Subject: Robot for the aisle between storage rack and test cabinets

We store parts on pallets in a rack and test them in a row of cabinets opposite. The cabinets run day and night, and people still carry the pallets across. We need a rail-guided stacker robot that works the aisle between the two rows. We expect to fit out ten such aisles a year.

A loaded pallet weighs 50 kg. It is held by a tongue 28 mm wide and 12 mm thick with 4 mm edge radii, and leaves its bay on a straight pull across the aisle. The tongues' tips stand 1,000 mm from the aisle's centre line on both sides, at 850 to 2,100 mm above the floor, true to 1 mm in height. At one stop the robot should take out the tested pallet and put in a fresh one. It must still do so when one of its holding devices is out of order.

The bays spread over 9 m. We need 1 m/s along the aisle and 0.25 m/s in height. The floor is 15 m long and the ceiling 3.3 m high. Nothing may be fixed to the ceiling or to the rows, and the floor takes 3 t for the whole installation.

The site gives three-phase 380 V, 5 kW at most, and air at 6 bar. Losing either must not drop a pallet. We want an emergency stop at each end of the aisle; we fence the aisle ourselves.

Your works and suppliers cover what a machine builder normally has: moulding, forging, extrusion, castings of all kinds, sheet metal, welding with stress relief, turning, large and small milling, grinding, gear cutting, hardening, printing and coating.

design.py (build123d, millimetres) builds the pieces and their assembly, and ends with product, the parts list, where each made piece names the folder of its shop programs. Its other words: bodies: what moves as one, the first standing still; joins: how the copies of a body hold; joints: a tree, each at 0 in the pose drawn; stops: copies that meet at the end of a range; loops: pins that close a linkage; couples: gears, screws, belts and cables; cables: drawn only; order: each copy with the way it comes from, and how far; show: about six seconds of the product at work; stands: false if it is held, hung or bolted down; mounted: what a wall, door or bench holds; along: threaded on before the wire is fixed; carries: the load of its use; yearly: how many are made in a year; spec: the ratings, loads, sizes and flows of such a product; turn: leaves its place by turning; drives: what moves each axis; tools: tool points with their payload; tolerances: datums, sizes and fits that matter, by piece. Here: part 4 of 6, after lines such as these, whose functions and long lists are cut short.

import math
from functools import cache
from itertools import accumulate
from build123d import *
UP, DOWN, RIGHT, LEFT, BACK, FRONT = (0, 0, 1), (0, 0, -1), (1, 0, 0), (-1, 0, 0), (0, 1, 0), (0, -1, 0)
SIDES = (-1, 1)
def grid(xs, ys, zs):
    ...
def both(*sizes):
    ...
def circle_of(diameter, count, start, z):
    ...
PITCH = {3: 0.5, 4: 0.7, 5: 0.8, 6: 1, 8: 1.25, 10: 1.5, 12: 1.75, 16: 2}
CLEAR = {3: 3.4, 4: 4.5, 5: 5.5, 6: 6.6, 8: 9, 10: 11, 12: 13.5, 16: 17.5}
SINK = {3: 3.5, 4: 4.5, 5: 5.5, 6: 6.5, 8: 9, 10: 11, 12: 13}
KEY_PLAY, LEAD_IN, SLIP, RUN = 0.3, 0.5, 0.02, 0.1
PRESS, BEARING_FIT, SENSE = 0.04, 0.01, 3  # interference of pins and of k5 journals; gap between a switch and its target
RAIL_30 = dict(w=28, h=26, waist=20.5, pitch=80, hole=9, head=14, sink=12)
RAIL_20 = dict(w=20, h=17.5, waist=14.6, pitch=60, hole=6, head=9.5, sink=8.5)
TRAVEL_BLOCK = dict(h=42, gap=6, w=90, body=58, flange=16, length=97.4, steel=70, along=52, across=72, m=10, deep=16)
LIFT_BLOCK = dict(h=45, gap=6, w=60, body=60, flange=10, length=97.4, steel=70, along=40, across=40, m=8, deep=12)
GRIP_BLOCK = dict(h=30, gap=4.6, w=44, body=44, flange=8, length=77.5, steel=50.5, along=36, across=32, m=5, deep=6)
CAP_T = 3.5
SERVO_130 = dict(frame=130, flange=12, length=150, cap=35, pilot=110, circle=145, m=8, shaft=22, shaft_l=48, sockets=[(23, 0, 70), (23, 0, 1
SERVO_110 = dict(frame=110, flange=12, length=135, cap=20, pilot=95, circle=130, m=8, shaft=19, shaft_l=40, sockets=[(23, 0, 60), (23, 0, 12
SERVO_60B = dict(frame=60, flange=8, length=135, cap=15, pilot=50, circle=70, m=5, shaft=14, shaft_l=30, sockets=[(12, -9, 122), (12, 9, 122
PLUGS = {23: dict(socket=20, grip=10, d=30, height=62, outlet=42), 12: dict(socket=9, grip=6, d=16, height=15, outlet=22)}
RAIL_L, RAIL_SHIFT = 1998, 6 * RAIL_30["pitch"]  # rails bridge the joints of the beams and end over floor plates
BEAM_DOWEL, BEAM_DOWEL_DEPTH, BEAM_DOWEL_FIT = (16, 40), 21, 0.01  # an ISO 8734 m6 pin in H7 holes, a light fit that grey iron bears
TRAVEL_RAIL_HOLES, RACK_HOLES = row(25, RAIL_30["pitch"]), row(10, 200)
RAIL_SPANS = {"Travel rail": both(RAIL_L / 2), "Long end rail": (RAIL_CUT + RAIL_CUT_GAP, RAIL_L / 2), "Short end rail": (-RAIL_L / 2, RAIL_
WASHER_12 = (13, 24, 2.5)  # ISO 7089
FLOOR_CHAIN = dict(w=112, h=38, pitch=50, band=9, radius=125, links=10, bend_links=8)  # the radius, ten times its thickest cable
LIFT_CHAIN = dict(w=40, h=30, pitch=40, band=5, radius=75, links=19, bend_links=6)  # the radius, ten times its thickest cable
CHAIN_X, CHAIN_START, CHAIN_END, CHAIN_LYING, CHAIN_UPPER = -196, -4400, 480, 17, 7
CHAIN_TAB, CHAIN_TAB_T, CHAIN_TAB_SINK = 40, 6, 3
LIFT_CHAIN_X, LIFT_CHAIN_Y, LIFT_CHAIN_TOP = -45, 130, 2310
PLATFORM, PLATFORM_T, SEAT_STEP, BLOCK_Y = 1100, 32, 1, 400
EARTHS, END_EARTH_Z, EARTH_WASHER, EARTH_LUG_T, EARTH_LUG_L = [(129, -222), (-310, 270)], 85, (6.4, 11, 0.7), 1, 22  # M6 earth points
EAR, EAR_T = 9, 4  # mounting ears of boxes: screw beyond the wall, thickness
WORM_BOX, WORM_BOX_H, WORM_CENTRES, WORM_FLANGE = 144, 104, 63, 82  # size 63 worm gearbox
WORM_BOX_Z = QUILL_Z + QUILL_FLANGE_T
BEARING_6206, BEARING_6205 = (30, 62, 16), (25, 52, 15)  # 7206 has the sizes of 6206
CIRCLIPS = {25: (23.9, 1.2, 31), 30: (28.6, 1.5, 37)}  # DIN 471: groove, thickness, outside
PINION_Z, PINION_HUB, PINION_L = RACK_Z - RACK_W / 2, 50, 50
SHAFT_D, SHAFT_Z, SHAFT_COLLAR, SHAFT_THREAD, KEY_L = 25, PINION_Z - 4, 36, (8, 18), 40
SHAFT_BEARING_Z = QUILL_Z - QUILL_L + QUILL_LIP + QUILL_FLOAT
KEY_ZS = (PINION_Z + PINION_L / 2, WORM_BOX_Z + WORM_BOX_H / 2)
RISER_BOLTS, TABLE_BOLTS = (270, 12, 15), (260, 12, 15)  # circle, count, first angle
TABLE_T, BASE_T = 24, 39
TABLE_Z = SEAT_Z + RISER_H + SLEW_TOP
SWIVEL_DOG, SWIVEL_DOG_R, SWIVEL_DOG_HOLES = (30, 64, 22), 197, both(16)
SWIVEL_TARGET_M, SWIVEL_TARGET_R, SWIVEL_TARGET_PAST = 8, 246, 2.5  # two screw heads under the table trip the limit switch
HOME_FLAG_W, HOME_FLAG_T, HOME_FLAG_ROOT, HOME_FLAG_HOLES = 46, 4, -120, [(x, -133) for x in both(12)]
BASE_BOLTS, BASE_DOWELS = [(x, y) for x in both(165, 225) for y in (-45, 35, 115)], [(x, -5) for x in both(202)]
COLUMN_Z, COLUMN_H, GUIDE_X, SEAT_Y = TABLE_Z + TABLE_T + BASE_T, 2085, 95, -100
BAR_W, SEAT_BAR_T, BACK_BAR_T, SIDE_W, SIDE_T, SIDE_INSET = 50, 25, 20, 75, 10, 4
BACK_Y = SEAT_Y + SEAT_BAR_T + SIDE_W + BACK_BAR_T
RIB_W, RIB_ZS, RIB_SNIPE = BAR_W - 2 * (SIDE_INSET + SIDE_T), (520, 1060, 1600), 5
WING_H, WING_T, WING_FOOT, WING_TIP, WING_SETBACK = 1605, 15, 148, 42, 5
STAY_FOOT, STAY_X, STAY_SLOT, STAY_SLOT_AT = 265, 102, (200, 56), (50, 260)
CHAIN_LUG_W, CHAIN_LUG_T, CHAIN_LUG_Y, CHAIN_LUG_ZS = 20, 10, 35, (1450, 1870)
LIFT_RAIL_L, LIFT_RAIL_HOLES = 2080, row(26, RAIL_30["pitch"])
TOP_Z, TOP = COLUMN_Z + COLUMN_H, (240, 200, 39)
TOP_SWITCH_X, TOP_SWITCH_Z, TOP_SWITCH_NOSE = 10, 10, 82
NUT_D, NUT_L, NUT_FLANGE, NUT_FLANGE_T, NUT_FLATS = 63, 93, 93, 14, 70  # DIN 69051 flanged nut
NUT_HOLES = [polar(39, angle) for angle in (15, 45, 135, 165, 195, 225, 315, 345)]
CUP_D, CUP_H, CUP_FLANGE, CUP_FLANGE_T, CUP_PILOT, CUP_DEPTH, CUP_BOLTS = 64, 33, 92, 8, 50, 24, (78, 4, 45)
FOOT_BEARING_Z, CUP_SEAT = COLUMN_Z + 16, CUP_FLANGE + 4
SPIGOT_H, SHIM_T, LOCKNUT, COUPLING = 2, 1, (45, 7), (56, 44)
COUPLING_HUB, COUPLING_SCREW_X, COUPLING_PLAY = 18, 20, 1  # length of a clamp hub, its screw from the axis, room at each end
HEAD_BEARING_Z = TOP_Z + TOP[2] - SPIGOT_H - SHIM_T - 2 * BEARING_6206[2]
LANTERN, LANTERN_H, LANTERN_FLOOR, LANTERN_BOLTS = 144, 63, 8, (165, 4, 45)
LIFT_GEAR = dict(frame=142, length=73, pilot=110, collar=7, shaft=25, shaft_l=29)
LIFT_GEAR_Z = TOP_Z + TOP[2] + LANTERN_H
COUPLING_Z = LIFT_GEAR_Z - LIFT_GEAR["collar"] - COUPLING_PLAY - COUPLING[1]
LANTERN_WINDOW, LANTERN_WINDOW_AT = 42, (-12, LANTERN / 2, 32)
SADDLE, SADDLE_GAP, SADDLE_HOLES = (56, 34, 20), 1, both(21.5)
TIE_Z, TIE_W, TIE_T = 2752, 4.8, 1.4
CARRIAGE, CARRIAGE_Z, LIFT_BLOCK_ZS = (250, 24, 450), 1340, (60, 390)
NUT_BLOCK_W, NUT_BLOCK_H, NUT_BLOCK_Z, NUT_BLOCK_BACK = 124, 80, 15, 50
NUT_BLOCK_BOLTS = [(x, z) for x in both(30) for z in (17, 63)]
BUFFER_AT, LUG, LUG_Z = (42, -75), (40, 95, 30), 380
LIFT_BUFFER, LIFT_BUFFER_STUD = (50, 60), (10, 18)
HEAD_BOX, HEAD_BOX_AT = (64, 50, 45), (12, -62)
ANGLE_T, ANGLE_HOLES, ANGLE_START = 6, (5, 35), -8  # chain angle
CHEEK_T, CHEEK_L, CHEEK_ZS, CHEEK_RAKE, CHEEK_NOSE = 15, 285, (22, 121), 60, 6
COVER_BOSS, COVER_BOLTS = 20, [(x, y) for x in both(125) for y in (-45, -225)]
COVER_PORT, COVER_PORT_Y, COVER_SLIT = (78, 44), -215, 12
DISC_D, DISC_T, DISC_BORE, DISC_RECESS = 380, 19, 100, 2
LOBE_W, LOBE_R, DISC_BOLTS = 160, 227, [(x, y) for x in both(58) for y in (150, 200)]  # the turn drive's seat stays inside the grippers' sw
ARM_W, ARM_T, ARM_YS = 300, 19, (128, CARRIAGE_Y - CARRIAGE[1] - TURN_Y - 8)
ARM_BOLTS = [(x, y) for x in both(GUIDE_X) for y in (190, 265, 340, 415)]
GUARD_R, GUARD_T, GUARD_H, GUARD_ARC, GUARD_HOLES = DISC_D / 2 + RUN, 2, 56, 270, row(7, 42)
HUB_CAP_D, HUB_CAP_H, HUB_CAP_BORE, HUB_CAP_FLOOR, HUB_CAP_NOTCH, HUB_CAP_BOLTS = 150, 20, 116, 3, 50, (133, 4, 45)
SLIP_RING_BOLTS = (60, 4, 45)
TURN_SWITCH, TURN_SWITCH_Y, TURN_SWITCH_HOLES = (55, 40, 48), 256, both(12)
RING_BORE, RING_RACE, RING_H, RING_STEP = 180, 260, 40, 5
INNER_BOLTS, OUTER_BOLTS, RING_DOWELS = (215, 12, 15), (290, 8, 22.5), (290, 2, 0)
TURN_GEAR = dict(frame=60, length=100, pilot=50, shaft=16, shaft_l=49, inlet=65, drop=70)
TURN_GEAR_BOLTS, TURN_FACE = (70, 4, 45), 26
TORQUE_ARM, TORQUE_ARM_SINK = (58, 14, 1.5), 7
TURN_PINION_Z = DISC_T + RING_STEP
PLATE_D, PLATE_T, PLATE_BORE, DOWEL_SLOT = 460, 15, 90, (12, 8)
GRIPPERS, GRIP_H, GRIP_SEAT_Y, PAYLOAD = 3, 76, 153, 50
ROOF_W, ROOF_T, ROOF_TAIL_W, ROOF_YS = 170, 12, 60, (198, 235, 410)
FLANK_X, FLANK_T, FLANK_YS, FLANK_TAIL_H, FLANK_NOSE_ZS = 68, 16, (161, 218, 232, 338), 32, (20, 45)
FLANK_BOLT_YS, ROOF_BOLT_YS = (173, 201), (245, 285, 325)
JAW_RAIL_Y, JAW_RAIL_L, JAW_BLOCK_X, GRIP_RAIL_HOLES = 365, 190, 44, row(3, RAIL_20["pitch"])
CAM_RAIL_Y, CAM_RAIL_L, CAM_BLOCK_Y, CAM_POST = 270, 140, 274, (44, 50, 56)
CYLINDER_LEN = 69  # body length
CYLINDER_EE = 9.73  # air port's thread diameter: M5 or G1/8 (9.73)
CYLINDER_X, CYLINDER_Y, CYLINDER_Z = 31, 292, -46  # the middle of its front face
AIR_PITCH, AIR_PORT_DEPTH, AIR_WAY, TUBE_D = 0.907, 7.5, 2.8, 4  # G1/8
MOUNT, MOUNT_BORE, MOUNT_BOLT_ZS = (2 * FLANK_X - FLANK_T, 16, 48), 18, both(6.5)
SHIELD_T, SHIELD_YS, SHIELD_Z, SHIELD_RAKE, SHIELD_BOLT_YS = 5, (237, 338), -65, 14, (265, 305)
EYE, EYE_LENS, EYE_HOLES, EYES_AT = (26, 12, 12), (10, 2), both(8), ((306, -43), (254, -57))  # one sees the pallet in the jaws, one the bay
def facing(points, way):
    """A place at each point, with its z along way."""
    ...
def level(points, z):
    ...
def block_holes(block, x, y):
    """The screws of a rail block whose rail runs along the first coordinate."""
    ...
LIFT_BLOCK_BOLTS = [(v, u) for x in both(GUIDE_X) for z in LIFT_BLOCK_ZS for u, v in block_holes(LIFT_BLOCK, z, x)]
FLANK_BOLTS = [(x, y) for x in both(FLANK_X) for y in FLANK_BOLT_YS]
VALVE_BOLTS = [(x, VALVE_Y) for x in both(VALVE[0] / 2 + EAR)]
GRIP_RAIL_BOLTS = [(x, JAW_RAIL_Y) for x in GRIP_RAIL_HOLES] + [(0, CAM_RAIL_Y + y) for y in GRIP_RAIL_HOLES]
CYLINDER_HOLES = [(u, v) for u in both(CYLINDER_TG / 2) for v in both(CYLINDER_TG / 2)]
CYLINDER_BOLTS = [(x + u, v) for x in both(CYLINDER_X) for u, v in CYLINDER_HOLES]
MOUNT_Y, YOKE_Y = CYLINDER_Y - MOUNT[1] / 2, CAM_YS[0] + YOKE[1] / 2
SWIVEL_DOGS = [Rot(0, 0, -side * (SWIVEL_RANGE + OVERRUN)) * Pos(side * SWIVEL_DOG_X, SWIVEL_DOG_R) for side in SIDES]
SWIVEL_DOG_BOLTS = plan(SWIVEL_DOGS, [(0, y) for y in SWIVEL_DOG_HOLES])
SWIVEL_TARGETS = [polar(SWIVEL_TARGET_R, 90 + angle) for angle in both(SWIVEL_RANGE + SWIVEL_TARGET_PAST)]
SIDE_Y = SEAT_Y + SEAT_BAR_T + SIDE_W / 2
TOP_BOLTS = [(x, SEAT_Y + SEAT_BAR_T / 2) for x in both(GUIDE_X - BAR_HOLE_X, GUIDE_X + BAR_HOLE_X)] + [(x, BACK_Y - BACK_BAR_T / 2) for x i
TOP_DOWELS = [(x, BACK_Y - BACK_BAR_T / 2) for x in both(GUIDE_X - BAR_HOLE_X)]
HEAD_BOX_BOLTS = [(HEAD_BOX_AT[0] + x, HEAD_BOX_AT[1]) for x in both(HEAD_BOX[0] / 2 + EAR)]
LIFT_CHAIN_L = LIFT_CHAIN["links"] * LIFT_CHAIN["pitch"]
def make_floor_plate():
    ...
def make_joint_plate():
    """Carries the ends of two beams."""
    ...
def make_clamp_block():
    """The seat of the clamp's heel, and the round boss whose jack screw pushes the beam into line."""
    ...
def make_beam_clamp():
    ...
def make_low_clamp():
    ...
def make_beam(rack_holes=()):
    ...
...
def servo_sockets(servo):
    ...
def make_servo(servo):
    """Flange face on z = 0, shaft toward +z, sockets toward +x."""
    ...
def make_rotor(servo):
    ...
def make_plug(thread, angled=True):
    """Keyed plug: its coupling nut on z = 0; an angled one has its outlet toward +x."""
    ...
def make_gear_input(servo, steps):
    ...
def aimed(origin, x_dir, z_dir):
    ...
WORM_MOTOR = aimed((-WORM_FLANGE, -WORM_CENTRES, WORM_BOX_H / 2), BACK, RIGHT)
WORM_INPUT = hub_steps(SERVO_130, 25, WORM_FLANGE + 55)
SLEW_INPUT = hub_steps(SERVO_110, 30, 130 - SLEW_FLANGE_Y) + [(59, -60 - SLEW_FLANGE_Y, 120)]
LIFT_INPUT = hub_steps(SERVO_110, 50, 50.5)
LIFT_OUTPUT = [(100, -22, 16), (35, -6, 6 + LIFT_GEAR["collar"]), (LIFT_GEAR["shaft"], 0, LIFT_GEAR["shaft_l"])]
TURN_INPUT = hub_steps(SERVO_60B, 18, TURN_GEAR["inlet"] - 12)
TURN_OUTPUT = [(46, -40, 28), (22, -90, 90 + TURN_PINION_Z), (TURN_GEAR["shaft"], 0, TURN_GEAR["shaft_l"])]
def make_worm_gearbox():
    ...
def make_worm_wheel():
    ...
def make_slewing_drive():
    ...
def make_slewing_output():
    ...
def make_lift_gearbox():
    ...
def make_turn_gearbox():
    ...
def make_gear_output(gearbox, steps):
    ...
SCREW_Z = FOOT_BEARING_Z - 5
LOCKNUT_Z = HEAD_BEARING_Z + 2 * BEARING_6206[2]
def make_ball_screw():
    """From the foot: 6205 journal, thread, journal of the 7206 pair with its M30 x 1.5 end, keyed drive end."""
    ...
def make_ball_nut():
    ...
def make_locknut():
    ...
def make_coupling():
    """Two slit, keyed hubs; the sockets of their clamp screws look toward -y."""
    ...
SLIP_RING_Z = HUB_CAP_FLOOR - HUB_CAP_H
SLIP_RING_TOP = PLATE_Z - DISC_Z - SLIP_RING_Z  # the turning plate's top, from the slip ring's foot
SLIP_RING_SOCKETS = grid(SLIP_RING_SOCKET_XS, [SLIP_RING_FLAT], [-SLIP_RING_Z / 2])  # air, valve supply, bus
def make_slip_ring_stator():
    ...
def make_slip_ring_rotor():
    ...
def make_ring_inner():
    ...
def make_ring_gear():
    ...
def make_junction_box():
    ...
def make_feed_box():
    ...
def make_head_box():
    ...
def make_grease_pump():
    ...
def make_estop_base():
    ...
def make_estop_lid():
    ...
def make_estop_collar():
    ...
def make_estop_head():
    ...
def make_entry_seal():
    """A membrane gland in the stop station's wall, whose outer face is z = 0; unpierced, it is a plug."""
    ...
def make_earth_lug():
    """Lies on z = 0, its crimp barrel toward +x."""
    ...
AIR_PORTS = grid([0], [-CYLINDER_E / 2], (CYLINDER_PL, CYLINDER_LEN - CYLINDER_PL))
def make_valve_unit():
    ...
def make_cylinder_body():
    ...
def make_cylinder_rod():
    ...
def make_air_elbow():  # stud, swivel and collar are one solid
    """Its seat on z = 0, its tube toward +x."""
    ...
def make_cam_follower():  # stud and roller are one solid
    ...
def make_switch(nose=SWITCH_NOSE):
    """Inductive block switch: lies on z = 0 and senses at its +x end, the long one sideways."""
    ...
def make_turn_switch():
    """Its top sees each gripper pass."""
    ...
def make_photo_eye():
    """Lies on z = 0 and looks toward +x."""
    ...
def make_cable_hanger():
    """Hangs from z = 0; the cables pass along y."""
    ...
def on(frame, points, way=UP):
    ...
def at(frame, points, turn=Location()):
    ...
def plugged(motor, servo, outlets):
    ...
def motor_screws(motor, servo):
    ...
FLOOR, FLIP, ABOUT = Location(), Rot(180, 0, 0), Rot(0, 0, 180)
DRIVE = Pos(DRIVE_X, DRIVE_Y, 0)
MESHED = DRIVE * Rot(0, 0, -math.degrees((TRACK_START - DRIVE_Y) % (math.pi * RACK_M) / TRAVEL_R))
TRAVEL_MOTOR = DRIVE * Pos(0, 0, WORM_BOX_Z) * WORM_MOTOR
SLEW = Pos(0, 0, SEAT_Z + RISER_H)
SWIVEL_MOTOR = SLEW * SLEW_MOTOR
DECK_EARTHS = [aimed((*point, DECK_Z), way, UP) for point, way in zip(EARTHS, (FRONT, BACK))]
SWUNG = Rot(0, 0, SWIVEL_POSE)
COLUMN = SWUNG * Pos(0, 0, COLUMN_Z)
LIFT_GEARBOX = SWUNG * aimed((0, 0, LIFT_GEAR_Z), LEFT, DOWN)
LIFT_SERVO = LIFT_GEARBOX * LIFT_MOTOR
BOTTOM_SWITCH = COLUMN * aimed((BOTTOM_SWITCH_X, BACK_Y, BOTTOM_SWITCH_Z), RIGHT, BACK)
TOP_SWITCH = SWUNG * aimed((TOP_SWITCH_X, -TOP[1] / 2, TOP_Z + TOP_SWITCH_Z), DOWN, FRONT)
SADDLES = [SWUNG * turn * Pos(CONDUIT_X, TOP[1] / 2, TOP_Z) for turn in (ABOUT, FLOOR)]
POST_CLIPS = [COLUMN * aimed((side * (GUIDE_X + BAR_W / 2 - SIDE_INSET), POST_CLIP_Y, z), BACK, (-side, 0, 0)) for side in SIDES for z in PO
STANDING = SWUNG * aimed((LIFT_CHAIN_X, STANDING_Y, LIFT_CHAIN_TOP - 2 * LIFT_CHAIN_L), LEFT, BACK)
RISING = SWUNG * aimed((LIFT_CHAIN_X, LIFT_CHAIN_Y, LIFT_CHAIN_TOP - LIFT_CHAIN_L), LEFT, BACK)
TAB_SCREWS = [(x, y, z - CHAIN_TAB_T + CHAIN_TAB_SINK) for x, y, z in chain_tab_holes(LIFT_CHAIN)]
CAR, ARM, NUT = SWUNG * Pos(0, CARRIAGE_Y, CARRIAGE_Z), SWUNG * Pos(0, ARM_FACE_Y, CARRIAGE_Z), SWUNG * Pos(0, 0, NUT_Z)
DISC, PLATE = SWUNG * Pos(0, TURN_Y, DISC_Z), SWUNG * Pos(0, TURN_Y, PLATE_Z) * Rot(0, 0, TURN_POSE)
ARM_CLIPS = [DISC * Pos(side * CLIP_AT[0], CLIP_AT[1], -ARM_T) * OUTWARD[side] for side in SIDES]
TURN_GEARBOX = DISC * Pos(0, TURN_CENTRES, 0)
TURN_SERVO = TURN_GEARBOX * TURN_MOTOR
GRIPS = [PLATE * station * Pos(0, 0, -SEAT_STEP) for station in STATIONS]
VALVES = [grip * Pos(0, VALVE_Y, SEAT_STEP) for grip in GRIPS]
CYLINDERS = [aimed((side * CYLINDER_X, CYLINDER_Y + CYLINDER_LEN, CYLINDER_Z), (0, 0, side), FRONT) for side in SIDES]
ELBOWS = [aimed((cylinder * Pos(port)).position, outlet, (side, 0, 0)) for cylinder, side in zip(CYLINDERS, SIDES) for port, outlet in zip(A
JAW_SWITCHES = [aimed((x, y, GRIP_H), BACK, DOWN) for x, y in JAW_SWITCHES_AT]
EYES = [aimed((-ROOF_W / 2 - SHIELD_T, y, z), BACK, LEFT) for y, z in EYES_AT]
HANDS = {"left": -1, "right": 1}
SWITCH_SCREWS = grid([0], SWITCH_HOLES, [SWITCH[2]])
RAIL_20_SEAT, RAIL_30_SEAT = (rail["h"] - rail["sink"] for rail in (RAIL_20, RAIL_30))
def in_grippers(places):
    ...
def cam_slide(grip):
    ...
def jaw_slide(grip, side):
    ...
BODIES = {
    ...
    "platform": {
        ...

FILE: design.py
        "Deck earth screw": [point * Pos(0, 0, EARTH_WASHER[2] + EARTH_LUG_T) for point in DECK_EARTHS],
    },
    "travel pinion": {
        "Pinion shaft": [MESHED * Pos(0, 0, SHAFT_Z)],
        "Travel pinion": [MESHED * Pos(0, 0, PINION_Z)],
        "Shaft key": at(MESHED, grid([SHAFT_D / 2 - KEYSEAT], [0], KEY_ZS)),
        "Pinion circlip": [MESHED * Pos(0, 0, PINION_Z - CIRCLIPS[25][1])],
        "Bearing circlip": [MESHED * Pos(0, 0, SHAFT_BEARING_Z - CIRCLIPS[30][1])],
        "Shaft bearing inner ring": [DRIVE * Pos(0, 0, SHAFT_BEARING_Z)],
        "Travel gearbox output": [MESHED * Pos(0, 0, WORM_BOX_Z)],
        "Shaft washer": [DRIVE * Pos(0, 0, WORM_BOX_Z + WORM_BOX_H)],
        "Shaft end screw with thread lock": [DRIVE * Pos(0, 0, WORM_BOX_Z + WORM_BOX_H + 3)],
    },
    "travel rotor": {
        "Travel motor rotor": [TRAVEL_MOTOR],
        "Travel gearbox input": [TRAVEL_MOTOR],
    },
    "swivel rotor": {
        "Swivel motor rotor": [SWIVEL_MOTOR],
        "Swivel gearbox input": [SWIVEL_MOTOR],
    },
    "column": {
        "Swivel bearing ring": [SWUNG * SLEW],
        "Swivel table": [SWUNG * Pos(0, 0, TABLE_Z)],
        "Table screw": on(SWUNG, circle_of(*TABLE_BOLTS, TABLE_Z + TABLE_T - SINK[12])),
        "Column dowel": at(COLUMN, level(BASE_DOWELS, -BASE_T - 20)),
        "Swivel stop dog": [SWUNG * Pos(0, 0, TABLE_Z) * dog * FLIP for dog in SWIVEL_DOGS],
        "Swivel dog screw": on(SWUNG, level(SWIVEL_DOG_BOLTS, TABLE_Z - SWIVEL_DOG[2] + SINK[12]), DOWN),
        "Swivel target screw with thread lock": on(SWUNG, level(SWIVEL_TARGETS, TABLE_Z), DOWN),
        "Home flag": [SWUNG * Pos(0, 0, TABLE_Z + TABLE_T)],
        "Home flag screw with thread lock": on(SWUNG, level(HOME_FLAG_HOLES, TABLE_Z + TABLE_T + HOME_FLAG_T)),
        "Column foot": [COLUMN * Pos(0, 0, -BASE_T)],
        "Column screw": on(COLUMN, level(BASE_BOLTS, 0)),
        "Seat bar": at(COLUMN, grid(both(GUIDE_X), [SEAT_Y + SEAT_BAR_T / 2], [0])),
        "Back bar": [COLUMN * Pos(side * GUIDE_X, BACK_Y - BACK_BAR_T / 2, 0) * Rot(0, 0, 90 + 90 * side) for side in SIDES],
        "Post side": at(COLUMN, grid(both(GUIDE_X - (RIB_W + SIDE_T) / 2, GUIDE_X + (RIB_W + SIDE_T) / 2), [SIDE_Y], [0])),
        "Post rib": at(COLUMN, grid(both(GUIDE_X), [SIDE_Y], RIB_ZS)),
        "Wing": [COLUMN * Pos(side * (GUIDE_X + BAR_W / 2), SEAT_Y + WING_SETBACK + WING_T / 2, 0) * Rot(0, 0, 90 - 90 * side) for side in SIDES],
        "Back stay": at(COLUMN, grid(both(STAY_X + WING_T / 2), [BACK_Y], [0])),
        "Chain lug": at(SWUNG, grid([0], [0], CHAIN_LUG_ZS)),
        "Chain guide": [SWUNG * Pos(LIFT_CHAIN_X, GUIDE_BACK_Y, LIFT_CHAIN_TOP - 2 * LIFT_CHAIN_L - CHAIN_TAB) * ABOUT],
        "Lift rail": [COLUMN * aimed((x, SEAT_Y, COLUMN_H / 2), UP, FRONT) for x in both(GUIDE_X)],
        "Lift rail screw": on(COLUMN, grid(both(GUIDE_X), [SEAT_Y - RAIL_30_SEAT], [COLUMN_H / 2 + z for z in LIFT_RAIL_HOLES]), FRONT),
        "Foot bearing cup": [COLUMN * Pos(0, 0, -SEAT_STEP)],
        "Cup screw": on(COLUMN, circle_of(*CUP_BOLTS, CUP_FLANGE_T - SEAT_STEP)),
        "Foot bearing outer ring": [Pos(0, 0, FOOT_BEARING_Z)],
        "Top dowel": at(SWUNG, level(TOP_DOWELS, TOP_Z - 14)),
        "Top plate": [SWUNG * Pos(0, 0, TOP_Z)],
        "Top plate screw": on(SWUNG, level(TOP_BOLTS, TOP_Z + TOP[2])),
        "Head bearing outer ring": [Pos(0, 0, HEAD_BEARING_Z + k * BEARING_6206[2]) for k in range(2)],
        "Bearing shim": [Pos(0, 0, LOCKNUT_Z)],
        "Motor housing": [SWUNG * Pos(0, 0, TOP_Z + TOP[2])],
        "Window plug": on(SWUNG * Pos(0, 0, TOP_Z + TOP[2]), [LANTERN_WINDOW_AT], BACK),
        "Lift gearbox": [LIFT_GEARBOX],
        "Lift gearbox screw": on(SWUNG, circle_of(*LANTERN_BOLTS, LIFT_GEAR_Z + LIFT_GEAR["length"] - SINK[10])),
        "Lift motor": [LIFT_SERVO],
        "Lift motor screw": motor_screws(LIFT_SERVO, SERVO_110),
        "Lift plug": plugged(LIFT_SERVO, SERVO_110, (UP, DOWN)),
        "Conduit": [SWUNG],
        "Conduit saddle": SADDLES,
        "Saddle screw": [p for saddle in SADDLES for p in on(saddle, grid(SADDLE_HOLES, [SADDLE_GAP + SADDLE[1]], [SADDLE[2] / 2]), BACK)],
        "Cable tie": [SWUNG * Pos(0, 0, TIE_Z)],
        "Bottom limit switch": [BOTTOM_SWITCH],
        "Top limit switch": [TOP_SWITCH],
        "Lift switch screw": on(BOTTOM_SWITCH, SWITCH_SCREWS) + on(TOP_SWITCH, SWITCH_SCREWS),
        "Post hanger": POST_CLIPS,
        "Post hanger screw": [clip * Pos(0, 0, -EAR_T) * FLIP for clip in POST_CLIPS],
        "Standing chain": [STANDING],
        "Standing chain end": [STANDING],
        "Standing chain screw": on(STANDING, TAB_SCREWS, DOWN),
    },
    "lift screw": {
        "Ball screw": [SWUNG * Pos(0, 0, SCREW_Z) * ABOUT],
        "Foot bearing inner ring": [Pos(0, 0, FOOT_BEARING_Z)],
        "Foot circlip": [Pos(0, 0, FOOT_BEARING_Z - CIRCLIPS[25][1])],
        "Head bearing inner ring": [Pos(0, 0, HEAD_BEARING_Z + k * BEARING_6206[2]) for k in range(2)],
        "Locknut": [Pos(0, 0, LOCKNUT_Z)],
        "Coupling": [SWUNG * Pos(0, 0, COUPLING_Z) * ABOUT],
        "Lift gearbox output": [LIFT_GEARBOX],
    },
    "lift rotor": {
        "Lift motor rotor": [LIFT_SERVO],
        "Lift gearbox input": [LIFT_SERVO],
    },
    "carriage": {
        "Lift block": [SWUNG * aimed((x, SEAT_Y, CARRIAGE_Z + z), UP, FRONT) for x in both(GUIDE_X) for z in LIFT_BLOCK_ZS],
        "Carriage plate": [CAR],
        "Lift block screw": on(CAR, [(x, SINK[8] - CARRIAGE[1], z) for x, z in LIFT_BLOCK_BOLTS], FRONT),
        "Arm cheek": at(ARM, grid(both(GUIDE_X), [0], [0])),
        "Buffer lug": [CAR * Pos(BUFFER_AT[0], SEAT_STEP, LUG_Z)],
        "Lift buffer": on(NUT, level([BUFFER_AT], 0), DOWN) + on(SWUNG, level([BUFFER_AT], CARRIAGE_Z + LUG_Z + LUG[2])),
        "Nut housing": [NUT],
        "Nut housing screw": on(ARM, [(x, 0, NUT_BLOCK_Z + z) for x, z in NUT_BLOCK_BOLTS], FRONT),
        "Ball nut": [NUT],
        "Nut flange screw": on(NUT, level(NUT_HOLES, -NUT_FLANGE_T), DOWN),
        "Chain angle": [NUT * Pos(LIFT_CHAIN_X, 0, NUT_BLOCK_H)],
        "Head junction box": [NUT * Pos(*HEAD_BOX_AT, NUT_BLOCK_H)],
        "Carriage box screw": on(NUT, grid([LIFT_CHAIN_X], ANGLE_HOLES, [NUT_BLOCK_H + ANGLE_T]) + level(HEAD_BOX_BOLTS, NUT_BLOCK_H + EAR_T)),
        "Rising chain": [RISING],
        "Lift chain bend": [SWUNG * aimed((LIFT_CHAIN_X, LIFT_CHAIN_Y + LIFT_CHAIN["radius"], LIFT_CHAIN_TOP), RIGHT, FRONT)],
        "Rising chain end": [RISING],
        "Rising chain screw": on(RISING, TAB_SCREWS, DOWN),
        "Arm plate": [DISC],
        "Fixed plate": [DISC],
        "Fixed plate screw with thread lock": on(DISC, level(DISC_BOLTS, SINK[10] - ARM_T), DOWN),
        "Arm screw": on(DISC, level(ARM_BOLTS, -SINK[8])),
        "Arm cover": [ARM * Pos(0, 0, CHEEK_ZS[1])],
        "Cover grommet": [ARM * Pos(0, COVER_PORT_Y, COVER_FLOOR_Z)],
        "Cover screw with thread lock": on(ARM, level(COVER_BOLTS, CHEEK_ZS[1] + ARM_T - SINK[5])),
        "Slewing bearing inner ring": [DISC * Pos(0, 0, DISC_T)],
        "Inner ring screw": on(DISC, circle_of(*INNER_BOLTS, 0), DOWN),
        "Gear guard": [DISC],
        "Gear guard screw with thread lock": [p for point, way in rim(GUARD_R + GUARD_T) for p in on(DISC, [point], way)],
        "Hub cap": [DISC],
        "Hub cap screw": on(DISC, circle_of(*HUB_CAP_BOLTS, SINK[5] - HUB_CAP_H), DOWN),
        "Slip ring stator": [DISC * Pos(0, 0, SLIP_RING_Z)],
        "Slip ring screw with thread lock": on(DISC, circle_of(*SLIP_RING_BOLTS, -HUB_CAP_H), DOWN),
        "Slip ring plug": on(DISC * Pos(0, 0, SLIP_RING_Z), SLIP_RING_SOCKETS[1:], BACK),
        "Turn gearbox": [TURN_GEARBOX],
        "Turn gearbox screw": on(TURN_GEARBOX, circle_of(*TURN_GEAR_BOLTS, DISC_T - SINK[5])),
        "Turn motor": [TURN_SERVO],
        "Turn motor screw": motor_screws(TURN_SERVO, SERVO_60B),
        "Turn plug": plugged(TURN_SERVO, SERVO_60B, (DOWN, DOWN)),
        "Turn reference switch": [DISC * Pos(ARM_W / 2, TURN_SWITCH_Y, 0)],
        "Turn switch screw": on(DISC, [(ARM_W / 2 + TURN_SWITCH[0], TURN_SWITCH_Y + y, -ARM_T / 2) for y in TURN_SWITCH_HOLES], RIGHT),
        "Arm hanger": ARM_CLIPS,
        "Arm hanger screw": [clip * Pos(0, 0, -EAR_T) * FLIP for clip in ARM_CLIPS],
    },
    "turn pinion": {
        "Turn gearbox output": [TURN_GEARBOX],
        "Turn pinion": [TURN_GEARBOX * Pos(0, 0, TURN_PINION_Z)],
        "Turn pinion washer": [TURN_GEARBOX * Pos(0, 0, TURN_PINION_Z + TURN_FACE)],
        "Turn pinion screw with thread lock": [TURN_GEARBOX * Pos(0, 0, TURN_PINION_Z + TURN_FACE + 2)],
    },
    "turn rotor": {
        "Turn motor rotor": [TURN_SERVO],
        "Turn gearbox input": [TURN_SERVO],
    },
    "head": {
        "Slewing bearing gear ring": [PLATE * Pos(0, 0, -PLATE_T - RING_H)],
        "Ring dowel": at(PLATE, circle_of(*RING_DOWELS, -PLATE_T - 12)),
        "Turning plate": [PLATE],
        "Gear ring screw with thread lock": on(PLATE, circle_of(*OUTER_BOLTS, -SINK[8])),
        "Slip ring rotor": [PLATE * Pos(0, 0, -SLIP_RING_TOP)],
        "Torque arm screw with thread lock": [PLATE * Pos(TORQUE_ARM[0], 0, TORQUE_ARM[2] - TORQUE_ARM_SINK)],
        "Valve unit": VALVES,
        "Valve unit screw": in_grippers(facing(level(VALVE_BOLTS, SEAT_STEP + EAR_T), UP)),
        "Gripper flank": in_grippers([Pos(x, 0, 0) for x in both(FLANK_X)]),
        "Flank screw with thread lock": in_grippers(facing(level(FLANK_BOLTS, FLANK_TAIL_H), UP)),
        "Gripper plate": in_grippers([Pos(0, 0, GRIP_H)]),
        "Gripper plate screw with thread lock": in_grippers(facing(grid(both(FLANK_X), ROOF_BOLT_YS, [GRIP_H + ROOF_T - SINK[6]]), UP)),
        "Jaw rail": in_grippers([Pos(0, JAW_RAIL_Y, GRIP_H) * FLIP]),
        "Cam rail": in_grippers([aimed((0, CAM_RAIL_Y, GRIP_H), BACK, DOWN)]),
        "Gripper rail screw": in_grippers(facing(level(GRIP_RAIL_BOLTS, GRIP_H - RAIL_20_SEAT), DOWN)),
        "Cylinder mount": in_grippers([Pos(0, MOUNT_Y, CYLINDER_Z)]),
        "Mount screw with thread lock": in_grippers([p for side in SIDES for p in facing([(side * (FLANK_X + FLANK_T / 2), MOUNT_Y, CYLINDER_Z + z) for z in MOUNT_BOLT_ZS], (side, 0, 0))]),
        "Grip cylinder": in_grippers(CYLINDERS),
        "Cylinder screw with thread lock": in_grippers(facing([(x, CYLINDER_Y - MOUNT[1] + SINK[6], CYLINDER_Z + z) for x, z in CYLINDER_BOLTS], FRONT)),
        "Air elbow": in_grippers(ELBOWS),
        "Jaw switch": in_grippers(JAW_SWITCHES),
        "Jaw switch screw": in_grippers([p for switch in JAW_SWITCHES for p in on(switch, SWITCH_SCREWS)]),
        "Sensor plate": in_grippers([Pos(-ROOF_W / 2, 0, 0)]),
        "Sensor plate screw with thread lock": in_grippers(facing(grid([-ROOF_W / 2 - SHIELD_T], SHIELD_BOLT_YS, [GRIP_H + ROOF_T / 2]), LEFT)),
        "Load sensor": in_grippers(EYES),
        "Load sensor screw": in_grippers([p for eye in EYES for p in on(eye, grid(EYE_HOLES, [0], [EYE[2]]))]),
    },
    **{f"cam slide {k}": cam_slide(grip) for k, grip in enumerate(GRIPS, 1)},
    **{f"{hand} jaw {k}": jaw_slide(grip, side) for k, grip in enumerate(GRIPS, 1) for hand, side in HANDS.items()},
}


def numbered(bodies):
    """The places of each piece, and the names of each body's copies."""
    places, members = {}, {body: [] for body in bodies}
    for body, pieces in bodies.items():
        for name, more in pieces.items():
            known = places.setdefault(name, [])
            members[body] += [f"{name}-{len(known) + k + 1}" for k in range(len(more))]
            known += more
    return places, members


PLACES, MEMBERS = numbered(BODIES)


def copies(name, piece):
    return [place * piece for place in PLACES[name]]


if __name__ == "__main__":
    assembly = Compound(children=[
        *copies("Floor plate", make_floor_plate()),  # Floor plate
        *copies("Joint plate", make_joint_plate()),  # Joint plate
        *copies("Clamp block", make_clamp_block()),  # Clamp block
        *copies("Beam", make_beam()),  # Beam
        *copies("Rack beam", make_rack_beam()),  # Rack beam
        *copies("Beam dowel", make_dowel(BEAM_DOWEL[0] + BEAM_DOWEL_FIT, BEAM_DOWEL[1])),  # Beam dowel
        *copies("Jack screw", make_jack_screw()),  # Jack screw
        *copies("Beam clamp", make_beam_clamp()),  # Beam clamp
        *copies("Clamp washer", make_ring(*WASHER_12)),  # Clamp washer
        *copies("Clamp screw", make_cap_screw(12, 40)),  # Clamp screw
        *copies("Low clamp", make_low_clamp()),  # Low clamp
        *copies("Low clamp screw", make_cap_screw(8, 40)),  # Low clamp screw
        *copies("Travel rail", make_rail(RAIL_30, RAIL_L, TRAVEL_RAIL_HOLES)),  # Travel rail
        *copies("Long end rail", make_end_rail(RAIL_SPANS["Long end rail"])),  # Long end rail
        *copies("Short end rail", make_end_rail(RAIL_SPANS["Short end rail"])),  # Short end rail
        *copies("Travel rail screw", make_cap_screw(8, 30)),  # Travel rail screw
        *copies("Rail cap", make_ring(0, RAIL_30["head"] + 2 * PRESS, CAP_T)),  # Rail cap
        *copies("Travel rack", make_travel_rack()),  # Travel rack
        *copies("Rack screw", make_cap_screw(10, 45)),  # Rack screw
        *copies("End plate", make_end_plate()),  # End plate
        *copies("End plate screw", make_cap_screw(12, 45)),  # End plate screw
        *copies("Track buffer", make_shock_absorber()),  # Track buffer
        *copies("Track buffer screw", make_cap_screw(8, 30)),  # Track buffer screw
        *copies("Limit flag", make_limit_flag()),  # Limit flag
        *copies("Trough side", make_trough_side()),  # Trough side
        *copies("Lying chain", make_chain_run(FLOOR_CHAIN, CHAIN_LYING, 3)),  # Lying chain
        *copies("Fixed chain end", make_chain_end(FLOOR_CHAIN, CLEAR[5])),  # Fixed chain end
        *copies("Feed connector box", make_feed_box()),  # Feed connector box
        *copies("Track earth lock washer", make_ring(*EARTH_WASHER)),  # Track earth lock washer
        *copies("Track earth lug", make_earth_lug()),  # Track earth lug
        *copies("Track earth screw", make_cap_screw(6, 10)),  # Track earth screw
        *copies("Stop post foot", make_stop_post_foot()),  # Stop post foot
        *copies("Stop post", make_stop_post()),  # Stop post
        *copies("Stop post shelf", make_stop_post_shelf()),  # Stop post shelf
        *copies("Stop post hanger", make_cable_hanger()),  # Stop post hanger
        *copies("Stop post hanger screw", make_cap_screw(5, 12)),  # Stop post hanger screw
        *copies("Emergency stop base", make_estop_base()),  # Emergency stop base
        *copies("Stop station screw", make_cap_screw(4, 10)),  # Stop station screw
        *copies("Emergency stop lid", make_estop_lid()),  # Emergency stop lid
        *copies("Emergency stop collar", make_estop_collar()),  # Emergency stop collar
        *copies("Emergency stop button", make_estop_head()),  # Emergency stop button
        *copies("Entry seal", make_entry_seal()),  # Entry seal
        *copies("Travel block", make_rail_block(RAIL_30, TRAVEL_BLOCK)),  # Travel block
        *copies("Platform", make_platform()),  # Platform
        *copies("Travel block screw", make_cap_screw(10, 35)),  # Travel block screw
        *copies("Upper chain", make_chain_run(FLOOR_CHAIN, CHAIN_UPPER)),  # Upper chain
        *copies("Floor chain bend", make_chain_bend(FLOOR_CHAIN)),  # Floor chain bend
        *copies("Moving chain end", make_chain_end(FLOOR_CHAIN, CLEAR[5])),  # Moving chain end
        *copies("Chain pedestal", make_chain_pedestal()),  # Chain pedestal
        *copies("Chain end screw", make_cap_screw(5, 55)),  # Chain end screw
        *copies("Drive plate", make_drive_plate()),  # Drive plate
        *copies("Drive plate washer", make_ring(*WASHER_12)),  # Drive plate washer
        *copies("Drive plate screw", make_cap_screw(12, 55)),  # Drive plate screw
        *copies("Quill", make_quill()),  # Quill
        *copies("Shaft bearing outer ring", make_bearing_ring(BEARING_6206, False)),  # Shaft bearing outer ring
        *copies("Travel gearbox", make_worm_gearbox()),  # Travel gearbox
        *copies("Travel gearbox screw", make_cap_screw(8, 140)),  # Travel gearbox screw
        *copies("Travel motor", make_servo(SERVO_130)),  # Travel motor
        *copies("Travel motor screw", make_cap_screw(8, 22)),  # Travel motor screw
        *copies("Riser", make_riser()),  # Riser
        *copies("Swivel gearbox", make_slewing_drive()),  # Swivel gearbox
        *copies("Riser screw", make_cap_screw(12, 100)),  # Riser screw
        *copies("Swivel motor", make_servo(SERVO_110)),  # Swivel motor
        *copies("Swivel motor screw", make_cap_screw(8, 25)),  # Swivel motor screw
        *copies("Straight plug", make_plug(23, False)),  # Straight plug
        *copies("Guard post", make_guard_post()),  # Guard post
        *copies("Guard post screw", make_cap_screw(8, 45)),  # Guard post screw
        *copies("Pinion guard", make_pinion_guard()),  # Pinion guard
        *copies("Pinion guard screw with thread lock", make_cap_screw(8, 16)),  # Pinion guard screw with thread lock
        *copies("Deck chain", make_deck_chain()),  # Deck chain
        *copies("Deck chain screw", make_cap_screw(5, 12)),  # Deck chain screw
        *copies("Switch post", make_switch_post()),  # Switch post
        *copies("Switch post screw", make_cap_screw(8, 45)),  # Switch post screw
        *copies("Swivel stop", make_swivel_stop()),  # Swivel stop
        *copies("Swivel stop screw", make_cap_screw(12, 55)),  # Swivel stop screw
        *copies("Swivel buffer", make_block_buffer()),  # Swivel buffer
        *copies("Swivel buffer screw", make_cap_screw(6, 16)),  # Swivel buffer screw
        *copies("Platform switch", make_switch()),  # Platform switch
        *copies("Platform switch screw", make_cap_screw(3, 22)),  # Platform switch screw
        *copies("Junction box", make_junction_box()),  # Junction box
        *copies("Grease pump", make_grease_pump()),  # Grease pump
        *copies("Trunk hanger", make_cable_hanger()),  # Trunk hanger
        *copies("Trunk hanger screw with thread lock", make_cap_screw(5, 12)),  # Trunk hanger screw with thread lock
        *copies("Deck screw", make_cap_screw(5, 12)),  # Deck screw
        *copies("Deck earth lock washer", make_ring(*EARTH_WASHER)),  # Deck earth lock washer
        *copies("Deck earth lug", make_earth_lug()),  # Deck earth lug
        *copies("Deck earth screw", make_cap_screw(6, 10)),  # Deck earth screw
        *copies("Pinion shaft", make_pinion_shaft()),  # Pinion shaft
        *copies("Travel pinion", make_travel_pinion()),  # Travel pinion
        *copies("Shaft key", make_key()),  # Shaft key
        *copies("Pinion circlip", make_circlip(25)),  # Pinion circlip
        *copies("Bearing circlip", make_circlip(30)),  # Bearing circlip
        *copies("Shaft bearing inner ring", make_bearing_ring(BEARING_6206, True)),  # Shaft bearing inner ring
        *copies("Travel gearbox output", make_worm_wheel()),  # Travel gearbox output
        *copies("Shaft washer", make_ring(8.4, 35, 3)),  # Shaft washer
        *copies("Shaft end screw with thread lock", make_cap_screw(8, 20)),  # Shaft end screw with thread lock
        *copies("Travel motor rotor", make_rotor(SERVO_130)),  # Travel motor rotor
        *copies("Travel gearbox input", make_gear_input(SERVO_130, WORM_INPUT)),  # Travel gearbox input
        *copies("Swivel motor rotor", make_rotor(SERVO_110)),  # Swivel motor rotor
        *copies("Swivel gearbox input", make_gear_input(SERVO_110, SLEW_INPUT)),  # Swivel gearbox input
        *copies("Swivel bearing ring", make_slewing_output()),  # Swivel bearing ring
        *copies("Swivel table", make_swivel_table()),  # Swivel table
        *copies("Table screw", make_cap_screw(12, 30)),  # Table screw
        *copies("Column dowel", make_dowel(12, 40)),  # Column dowel
        *copies("Swivel stop dog", make_swivel_dog()),  # Swivel stop dog
        *copies("Swivel dog screw", make_cap_screw(12, 30)),  # Swivel dog screw

        *copies("Swivel target screw with thread lock", make_cap_screw(SWIVEL_TARGET_M, 16)),  # Swivel target screw with thread lock
        *copies("Home flag", make_home_flag()),  # Home flag
        *copies("Home flag screw with thread lock", make_cap_screw(5, 12)),  # Home flag screw with thread lock
        *copies("Column foot", make_column_foot()),  # Column foot
        *copies("Column screw", make_cap_screw(16, 60)),  # Column screw
        *copies("Seat bar", make_seat_bar()),  # Seat bar
        *copies("Back bar", make_back_bar()),  # Back bar
        *copies("Post side", make_post_side()),  # Post side
        *copies("Post rib", make_post_rib()),  # Post rib
        *copies("Wing", make_wing()),  # Wing
        *copies("Back stay", make_back_stay()),  # Back stay
        *copies("Chain lug", make_chain_lug()),  # Chain lug
        *copies("Chain guide", make_chain_guide()),  # Chain guide
        *copies("Lift rail", make_rail(RAIL_30, LIFT_RAIL_L, LIFT_RAIL_HOLES)),  # Lift rail
        *copies("Lift rail screw", make_cap_screw(8, 30)),  # Lift rail screw
        *copies("Foot bearing cup", make_foot_bearing_cup()),  # Foot bearing cup
        *copies("Cup screw", make_cap_screw(6, 20)),  # Cup screw
        *copies("Foot bearing outer ring", make_bearing_ring(BEARING_6205, False)),  # Foot bearing outer ring
        *copies("Top dowel", make_dowel(8, 40)),  # Top dowel
        *copies("Top plate", make_top_plate()),  # Top plate
        *copies("Top plate screw", make_cap_screw(10, 60)),  # Top plate screw
        *copies("Head bearing outer ring", make_bearing_ring(BEARING_6206, False)),  # Head bearing outer ring
        *copies("Bearing shim", make_ring(BEARING_6206[1] - 10, BEARING_6206[1] - RUN, SHIM_T)),  # Bearing shim
        *copies("Motor housing", make_motor_housing()),  # Motor housing
        *copies("Window plug", make_window_plug()),  # Window plug
        *copies("Lift gearbox", make_lift_gearbox()),  # Lift gearbox
        *copies("Lift gearbox screw", make_cap_screw(10, 140)),  # Lift gearbox screw
        *copies("Lift motor", make_servo(SERVO_110)),  # Lift motor
        *copies("Lift motor screw", make_cap_screw(8, 25)),  # Lift motor screw
        *copies("Lift plug", make_plug(23)),  # Lift plug
        *copies("Conduit", make_conduit()),  # Conduit
        *copies("Conduit saddle", make_conduit_saddle()),  # Conduit saddle
        *copies("Saddle screw", make_cap_screw(5, 45)),  # Saddle screw
        *copies("Cable tie", make_cable_tie()),  # Cable tie
        *copies("Bottom limit switch", make_switch()),  # Bottom limit switch
        *copies("Top limit switch", make_switch(TOP_SWITCH_NOSE)),  # Top limit switch
        *copies("Lift switch screw", make_cap_screw(3, 25)),  # Lift switch screw
        *copies("Post hanger", make_cable_hanger()),  # Post hanger
        *copies("Post hanger screw", make_cap_screw(5, 12)),  # Post hanger screw
        *copies("Standing chain", make_chain_run(LIFT_CHAIN, 2)),  # Standing chain
        *copies("Standing chain end", make_chain_end(LIFT_CHAIN, CLEAR[5], CHAIN_TAB_SINK)),  # Standing chain end
        *copies("Standing chain screw", make_button_screw(5, 10)),  # Standing chain screw
        *copies("Ball screw", make_ball_screw()),  # Ball screw
        *copies("Foot bearing inner ring", make_bearing_ring(BEARING_6205, True)),  # Foot bearing inner ring
        *copies("Foot circlip", make_circlip(25)),  # Foot circlip
        *copies("Head bearing inner ring", make_bearing_ring(BEARING_6206, True)),  # Head bearing inner ring
        *copies("Locknut", make_locknut()),  # Locknut
        *copies("Coupling", make_coupling()),  # Coupling
        *copies("Lift gearbox output", make_gear_output(LIFT_GEAR, LIFT_OUTPUT)),  # Lift gearbox output
        *copies("Lift motor rotor", make_rotor(SERVO_110)),  # Lift motor rotor
        *copies("Lift gearbox input", make_gear_input(SERVO_110, LIFT_INPUT)),  # Lift gearbox input
        *copies("Lift block", make_rail_block(RAIL_30, LIFT_BLOCK)),  # Lift block
        *copies("Carriage plate", make_carriage_plate()),  # Carriage plate
        *copies("Lift block screw", make_cap_screw(8, 25)),  # Lift block screw
        *copies("Arm cheek", make_arm_cheek()),  # Arm cheek
        *copies("Buffer lug", make_buffer_lug()),  # Buffer lug
        *copies("Lift buffer", make_buffer(LIFT_BUFFER, LIFT_BUFFER_STUD)),  # Lift buffer
        *copies("Nut housing", make_nut_housing()),  # Nut housing
        *copies("Nut housing screw", make_cap_screw(10, 45)),  # Nut housing screw
        *copies("Ball nut", make_ball_nut()),  # Ball nut
        *copies("Nut flange screw", make_cap_screw(8, 30)),  # Nut flange screw
        *copies("Chain angle", make_chain_angle()),  # Chain angle
        *copies("Head junction box", make_head_box()),  # Head junction box
        *copies("Carriage box screw", make_cap_screw(5, 12)),  # Carriage box screw
        *copies("Rising chain", make_chain_run(LIFT_CHAIN, 1)),  # Rising chain
        *copies("Lift chain bend", make_chain_bend(LIFT_CHAIN)),  # Lift chain bend
        *copies("Rising chain end", make_chain_end(LIFT_CHAIN, CLEAR[5], CHAIN_TAB_SINK)),  # Rising chain end
        *copies("Rising chain screw", make_button_screw(5, 10)),  # Rising chain screw
        *copies("Arm plate", make_arm_plate()),  # Arm plate
        *copies("Fixed plate", make_fixed_plate()),  # Fixed plate
        *copies("Fixed plate screw with thread lock", make_cap_screw(10, 25)),  # Fixed plate screw with thread lock
        *copies("Arm screw", make_cap_screw(8, 25)),  # Arm screw
        *copies("Arm cover", make_arm_cover()),  # Arm cover
        *copies("Cover grommet", make_grommet()),  # Cover grommet
        *copies("Cover screw with thread lock", make_cap_screw(5, 25)),  # Cover screw with thread lock
        *copies("Slewing bearing inner ring", make_ring_inner()),  # Slewing bearing inner ring
        *copies("Inner ring screw", make_cap_screw(10, 35)),  # Inner ring screw
        *copies("Gear guard", make_gear_guard()),  # Gear guard
        *copies("Gear guard screw with thread lock", make_button_screw(5, 10)),  # Gear guard screw with thread lock
        *copies("Hub cap", make_hub_cap()),  # Hub cap
        *copies("Hub cap screw", make_cap_screw(5, 25)),  # Hub cap screw
        *copies("Slip ring stator", make_slip_ring_stator()),  # Slip ring stator
        *copies("Slip ring screw with thread lock", make_button_screw(5, 10)),  # Slip ring screw with thread lock
        *copies("Slip ring plug", make_plug(12, False)),  # Slip ring plug
        *copies("Turn gearbox", make_turn_gearbox()),  # Turn gearbox
        *copies("Turn gearbox screw", make_cap_screw(5, 25)),  # Turn gearbox screw
        *copies("Turn motor", make_servo(SERVO_60B)),  # Turn motor
        *copies("Turn motor screw", make_cap_screw(5, 16)),  # Turn motor screw
        *copies("Turn plug", make_plug(12)),  # Turn plug
        *copies("Turn reference switch", make_turn_switch()),  # Turn reference switch
        *copies("Turn switch screw", make_cap_screw(5, 65)),  # Turn switch screw
        *copies("Arm hanger", make_cable_hanger()),  # Arm hanger
        *copies("Arm hanger screw", make_cap_screw(5, 12)),  # Arm hanger screw
        *copies("Turn gearbox output", make_gear_output(TURN_GEAR, TURN_OUTPUT)),  # Turn gearbox output
        *copies("Turn pinion", make_turn_pinion()),  # Turn pinion
        *copies("Turn pinion washer", make_ring(5.3, 25, 2)),  # Turn pinion washer
        *copies("Turn pinion screw with thread lock", make_cap_screw(5, 12)),  # Turn pinion screw with thread lock
        *copies("Turn motor rotor", make_rotor(SERVO_60B)),  # Turn motor rotor
        *copies("Turn gearbox input", make_gear_input(SERVO_60B, TURN_INPUT)),  # Turn gearbox input
        *copies("Slewing bearing gear ring", make_ring_gear()),  # Slewing bearing gear ring
        *copies("Ring dowel", make_dowel(8, 24)),  # Ring dowel
        *copies("Turning plate", make_turning_plate()),  # Turning plate
        *copies("Gear ring screw with thread lock", make_cap_screw(8, 20)),  # Gear ring screw with thread lock
        *copies("Slip ring rotor", make_slip_ring_rotor()),  # Slip ring rotor
        *copies("Torque arm screw with thread lock", make_cap_screw(4, 10)),  # Torque arm screw with thread lock
        *copies("Valve unit", make_valve_unit()),  # Valve unit
        *copies("Valve unit screw", make_cap_screw(5, 16)),  # Valve unit screw
        *copies("Gripper flank", make_gripper_flank()),  # Gripper flank
        *copies("Flank screw with thread lock", make_cap_screw(8, 45)),  # Flank screw with thread lock
        *copies("Gripper plate", make_gripper_plate()),  # Gripper plate
        *copies("Gripper plate screw with thread lock", make_cap_screw(6, 20)),  # Gripper plate screw with thread lock
        *copies("Jaw rail", make_rail(RAIL_20, JAW_RAIL_L, GRIP_RAIL_HOLES)),  # Jaw rail
        *copies("Cam rail", make_rail(RAIL_20, CAM_RAIL_L, GRIP_RAIL_HOLES)),  # Cam rail
        *copies("Gripper rail screw", make_cap_screw(5, 20)),  # Gripper rail screw
        *copies("Cylinder mount", make_cylinder_mount()),  # Cylinder mount
        *copies("Mount screw with thread lock", make_cap_screw(6, 30)),  # Mount screw with thread lock
        *copies("Grip cylinder", make_cylinder_body()),  # Grip cylinder
        *copies("Cylinder screw with thread lock", make_cap_screw(6, 20)),  # Cylinder screw with thread lock
        *copies("Air elbow", make_air_elbow()),  # Air elbow
        *copies("Jaw switch", make_switch()),  # Jaw switch
        *copies("Jaw switch screw", make_cap_screw(3, 25)),  # Jaw switch screw
        *copies("Sensor plate", make_sensor_plate()),  # Sensor plate
        *copies("Sensor plate screw with thread lock", make_cap_screw(4, 16)),  # Sensor plate screw with thread lock
        *copies("Load sensor", make_photo_eye()),  # Load sensor
        *copies("Load sensor screw", make_cap_screw(3, 16)),  # Load sensor screw
        *copies("Cam block", make_rail_block(RAIL_20, GRIP_BLOCK)),  # Cam block
        *copies("Cam post", make_cam_post()),  # Cam post
        *copies("Cam plate", make_cam_plate()),  # Cam plate
        *copies("Cam plate screw with thread lock", make_cap_screw(5, 65)),  # Cam plate screw with thread lock
        *copies("Rod yoke", make_rod_yoke()),  # Rod yoke
        *copies("Yoke screw with thread lock", make_cap_screw(6, 20)),  # Yoke screw with thread lock
        *copies("Piston rod", make_cylinder_rod()),  # Piston rod
        *copies("Rod screw with thread lock", make_cap_screw(8, 30)),  # Rod screw with thread lock
        *copies("Jaw block", make_rail_block(RAIL_20, GRIP_BLOCK)),  # Jaw block
        *copies("Jaw carrier", make_jaw_carrier()),  # Jaw carrier
        *copies("Carrier screw with thread lock", make_cap_screw(5, 55)),  # Carrier screw with thread lock
        *copies("Carrier ear screw with thread lock", make_cap_screw(5, 25)),  # Carrier ear screw with thread lock
        *copies("Cam follower", make_cam_follower()),  # Cam follower
        *copies("Jaw", make_jaw()),  # Jaw
        *copies("Jaw screw with thread lock", make_cap_screw(6, 60)),  # Jaw screw with thread lock
    ])


# ---------------------------------------------------------------- the product

def made(folder, material, finish):
    return {"folder": folder, "material": material, "finish": finish}


def bought(name, material, finish, grams, threads=()):
    return {"bought": name, "material": material, "finish": finish, "grams": grams, **({"threads": threads} if threads else {})}


def thread(point, way, d, depth, pitch, male=False):
    return {"male": male, "d": d, "pitch": pitch, "from": list(Vector(point)), "to": list(Vector(point) - Vector(way) * depth)}


def tapped(points, way, m, depth):
    return [thread(point, way, m, depth, PITCH[m]) for point in points]


def stud_buffer(size, stud, grams):
    name = f"polyurethane buffer {size[0]} x {size[1]}, 90 Shore A, on a steel plate with one M{stud[0]} stud"
    return bought(name, "TPU", "black rubber", grams, [thread((0, 0, 0), UP, *stud, PITCH[stud[0]], True)])


def block_threads(block):
    return tapped(level(block_holes(block, 0, 0), block["h"]), UP, block["m"], block["deep"])


def spot(frame, *point):
    return list((frame * Pos(*point)).position)


def heading(frame, way):
    return [round(v, 9) for v in Vector(spot(frame, *way)) - frame.position]


def motor_threads(servo, seat_at):
    return tapped([spot(seat_at, *point) for point in servo_bolts(servo, 0)], heading(seat_at, DOWN), servo["m"], 2 * servo["m"])


def socket_threads(servo):
    d = servo["sockets"][0][0]
    return [thread((x + PLUGS[d]["socket"], y, z), RIGHT, d, PLUGS[d]["socket"], 1, True) for x, y, z in servo_sockets(servo)]


def plug_thread(d):
    return [thread((0, 0, 0), DOWN, d, PLUGS[d]["grip"], 1)]


STEEL, IRON, ALUMINIUM, GEAR_STEEL, NYLON = "mild steel S235", "cast iron", "aluminium 6061-T6", "case-hardening steel 16MnCr5", "PA6-GF30"
HARD_ALUMINIUM = "aluminium 7075-T6"
PAINT, TRACK_PAINT, PALE_PAINT, MOTOR_PAINT = "#3c3a39 paint", "#4a5354 paint", "#767c7a paint", "#2b2a2c paint"
ZINC, BLACK, GROUND, ANODISED = "zinc steel", "blackened steel", "ground steel", "anodised aluminium"
TRAVEL_GUIDE = "profile rail and carriage 30, flanged, 1998 long, matched for butt joints, 38.7 kN"
LIFT_GUIDE = "profile rail and carriage 30, standard, 2080 long, 38.7 kN"
JAW_GUIDE = "profile rail and carriage 20, standard, 190 long, 17.8 kN"
CAM_GUIDE = "profile rail and carriage 20, standard, 140 long, 17.8 kN"
TRAVEL_SERVO_NAME = "AC servo motor 130 frame, 400 V 1.5 kW, 4.8 N m, 3000 rpm, with 24 V brake 12 N m and absolute encoder"
SERVO_110_NAME = "AC servo motor 110 frame, 400 V 1.5 kW, 4.8 N m, 3000 rpm, with 24 V brake 8 N m and absolute encoder"
SERVO_60_NAME = "AC servo motor 60 frame, 400 V 400 W, 1.27 N m, 3000 rpm, with 24 V brake 1.3 N m and absolute encoder"
WORM_GEARBOX = "worm gearbox size 63, 10 to 1, 130 N m, keyed hollow shaft 25"
SLEWING_DRIVE = "enclosed slewing bearing with worm gearbox, 61 to 1, 2000 N m, tilting moment 30 kN m, bore 180"
LIFT_PLANETARY = "planetary gearbox 142 short, 3 to 1, 120 N m"
TURN_PLANETARY = "right-angle planetary gearbox 60, 20 to 1, 44 N m"
AIR_CYLINDER = "compact air cylinder 32 x 25, inside thread M8"
CYLINDER_THREADS = tapped(level(CYLINDER_HOLES, CYLINDER_LEN), UP, 6, 12) + [thread(port, FRONT, CYLINDER_EE, AIR_PORT_DEPTH, AIR_PITCH) for port in AIR_PORTS]
BALL_SCREW = "ball screw and nut 40 x 20, thread 2045 long, 39 kN"
BALL_SCREW_THREADS = [thread((0, 0, COUPLING_Z - COUPLING_PLAY - SCREW_Z), UP, 30, 14, 1.5, True)]
SLEWING_RING = "four-point ball slewing bearing 180 x 330 x 42, sealed, hardened gear module 3, 108 teeth, static 170 kN"
SHAFT_BEARING = "ball bearing 6206-2RS, 30 x 62 x 16"
FOOT_BEARING = "ball bearing 6205-2RS, 25 x 52 x 15"
HEAD_BEARING = "angular contact ball bearing 7206 B-2RS, 30 x 62 x 16, paired"
FLOOR_DRAG_CHAIN = "cable drag chain 28 x 94, pitch 50, R125, gliding, with dividers and end brackets"
LIFT_DRAG_CHAIN = "cable drag chain 21 x 30, pitch 40, R75, with dividers and end brackets"
EMERGENCY_STOP = "emergency stop station 68 x 68, 40 mm head, 2 NC"
SLIP_RING_NAME = "slip ring with rotary air joint 78 x 90, one 10 bar passage for 6 mm tube and 12 screened ways 2 A for 24 V, earth and fieldbus, keyed M12 sockets, three outlets"
SLIP_RING_THREADS = tapped(circle_of(*SLIP_RING_BOLTS, 0), DOWN, 5, 9) + [thread(socket, FRONT, 12, PLUGS[12]["grip"], 1, True) for socket in SLIP_RING_SOCKETS[1:]]
INDUCTIVE_SWITCH = bought("inductive proximity switch, block 18 x 18 x 28, range 5 mm, 24 V 10 mA, PNP", "PBT-GF30", "grey plastic", 25)
SPRUNG = {"flexible": True}
CIRCLIP_25 = bought("external circlip DIN 471 25 x 1.2", "spring steel", BLACK, 2) | SPRUNG
LOCK_WASHER = bought("serrated lock washer DIN 6798 A 6.4", "spring steel", ZINC, 0.4)
EARTH_LUG = bought("crimped ring lug M6 for 6 mm2, tinned", "copper", "bright steel", 3)
CABLE_HANGER = bought("cable hanger 24 mm", "PA6", "white plastic", 18)
SMALL_PLUG = bought("keyed servo plug M12, angled, 630 V 12 A", "PA6", "black plastic", 15, plug_thread(12))

PIECES = {
    "Floor plate": made("floor_plate", STEEL, "grey paint"),
    "Joint plate": made("joint_plate", STEEL, "grey paint"),
    "Clamp block": made("clamp_block", STEEL, PAINT),
    "Beam": made("beam", IRON, TRACK_PAINT),
    "Rack beam": made("rack_beam", IRON, TRACK_PAINT),
    "Beam dowel": bought("hardened dowel pin 16 m6 x 40, steel, ISO 8734", "bearing steel", GROUND, 62),
    "Jack screw": {"bought": "ISO4017 M10x40", "finish": "grey steel"},
    "Beam clamp": made("beam_clamp", STEEL, ZINC),
    "Clamp washer": {"bought": "ISO7089 M12", "finish": BLACK},
    "Clamp screw": {"bought": "ISO4762 M12x40", "finish": BLACK},
    "Low clamp": made("low_clamp", STEEL, ZINC),
    "Low clamp screw": {"bought": "ISO4762 M8x40", "finish": BLACK},
    "Travel rail": bought(TRAVEL_GUIDE, "bearing steel", GROUND, 8930),
    "Long end rail": bought(TRAVEL_GUIDE, "bearing steel", GROUND, 6780),
    "Short end rail": bought(TRAVEL_GUIDE, "bearing steel", GROUND, 2140),
    "Travel rail screw": {"bought": "ISO4762 M8x30", "finish": BLACK},
    "Rail cap": bought("hole cap C8, 14 mm, pressed in", "acetal (POM)", "#1f8a70 plastic", 0.6),
    "Travel rack": bought("gear rack module 3, 30 x 30, 212 teeth, induction hardened", "steel C45", BLACK, 12500, tapped(grid(RACK_HOLES, [0], [0]), DOWN, 10, 18)),
    "Rack screw": {"bought": "ISO4762 M10x45", "finish": BLACK},
    "End plate": made("end_plate", STEEL, PAINT),
    "End plate screw": {"bought": "ISO4762 M12x45", "finish": BLACK},
    "Track buffer": bought("hydraulic shock absorber 45 mm, square flange, stroke 100, 1100 J a stroke, for 300 to 1200 kg", "steel C45", BLACK, 2000),
    "Track buffer screw": {"bought": "ISO4762 M8x30", "finish": BLACK},
    "Limit flag": made("limit_flag", STEEL, ZINC),
    "Trough side": made("trough_side", STEEL, PAINT),
    "Lying chain": bought(FLOOR_DRAG_CHAIN, NYLON, "black plastic", 9350),
    "Fixed chain end": bought(FLOOR_DRAG_CHAIN, NYLON, "black plastic", 50),
    "Feed connector box": bought("connector box 240 x 100 x 110 for the cabinet's cables, keyed M23 plugs 630 V 30 A and one air coupling, power and signal rooms apart, earth bar", "aluminium A380", "grey paint", 3200),
    "Track earth lock washer": LOCK_WASHER,
    "Track earth lug": EARTH_LUG,
    "Track earth screw": {"bought": "ISO4762 M6x10", "finish": BLACK},
    "Stop post foot": made("stop_post_foot", STEEL, PAINT),
    "Stop post": made("stop_post", STEEL, PAINT),
    "Stop post shelf": made("stop_post_shelf", STEEL, PAINT),
    "Stop post hanger": CABLE_HANGER,
    "Stop post hanger screw": {"bought": "ISO4762 M5x12", "finish": BLACK},
    "Emergency stop base": bought(EMERGENCY_STOP, "ABS", "grey plastic", 71),
    "Stop station screw": {"bought": "ISO4762 M4x10", "finish": BLACK},
    "Emergency stop lid": bought(EMERGENCY_STOP, "ABS", "yellow plastic", 40),
    "Emergency stop collar": bought(EMERGENCY_STOP, "PA6", "black plastic", 14),
    "Emergency stop button": bought(EMERGENCY_STOP, "PA6", "red plastic", 14),
    "Entry seal": bought("push-in membrane gland M20 with cable grip, cable 5 to 9, IP67", "rubber", "grey rubber", 4),
    "Travel block": bought(TRAVEL_GUIDE, "bearing steel", "#7a2c2c paint", 1090, block_threads(TRAVEL_BLOCK)),
    "Platform": made("platform", STEEL, PAINT),
    "Travel block screw": {"bought": "ISO4762 M10x35", "finish": BLACK},
    "Upper chain": bought(FLOOR_DRAG_CHAIN, NYLON, "black plastic", 3850),
    "Floor chain bend": bought(FLOOR_DRAG_CHAIN, NYLON, "black plastic", 390),
    "Moving chain end": bought(FLOOR_DRAG_CHAIN, NYLON, "black plastic", 50),
    "Chain pedestal": made("chain_pedestal", STEEL, PAINT),
    "Chain end screw": {"bought": "ISO4762 M5x55", "finish": BLACK},
    "Drive plate": made("drive_plate", STEEL, PAINT),
    "Drive plate washer": {"bought": "ISO7089 M12"},
    "Drive plate screw": {"bought": "ISO4762 M12x55", "finish": BLACK},
    "Quill": made("quill", STEEL, BLACK),
    "Shaft bearing outer ring": bought(SHAFT_BEARING, "bearing steel", GROUND, 130),
    "Travel gearbox": bought(WORM_GEARBOX, "aluminium A380", "#27509b paint", 4000, motor_threads(SERVO_130, WORM_MOTOR)),
    "Travel gearbox screw": {"bought": "ISO4762 M8x140", "finish": BLACK},
    "Travel motor": bought(TRAVEL_SERVO_NAME, "aluminium A380", MOTOR_PAINT, 6000, socket_threads(SERVO_130)),
    "Travel motor screw": {"bought": "ISO4762 M8x22", "finish": BLACK},
    "Riser": made("riser", STEEL, PAINT),
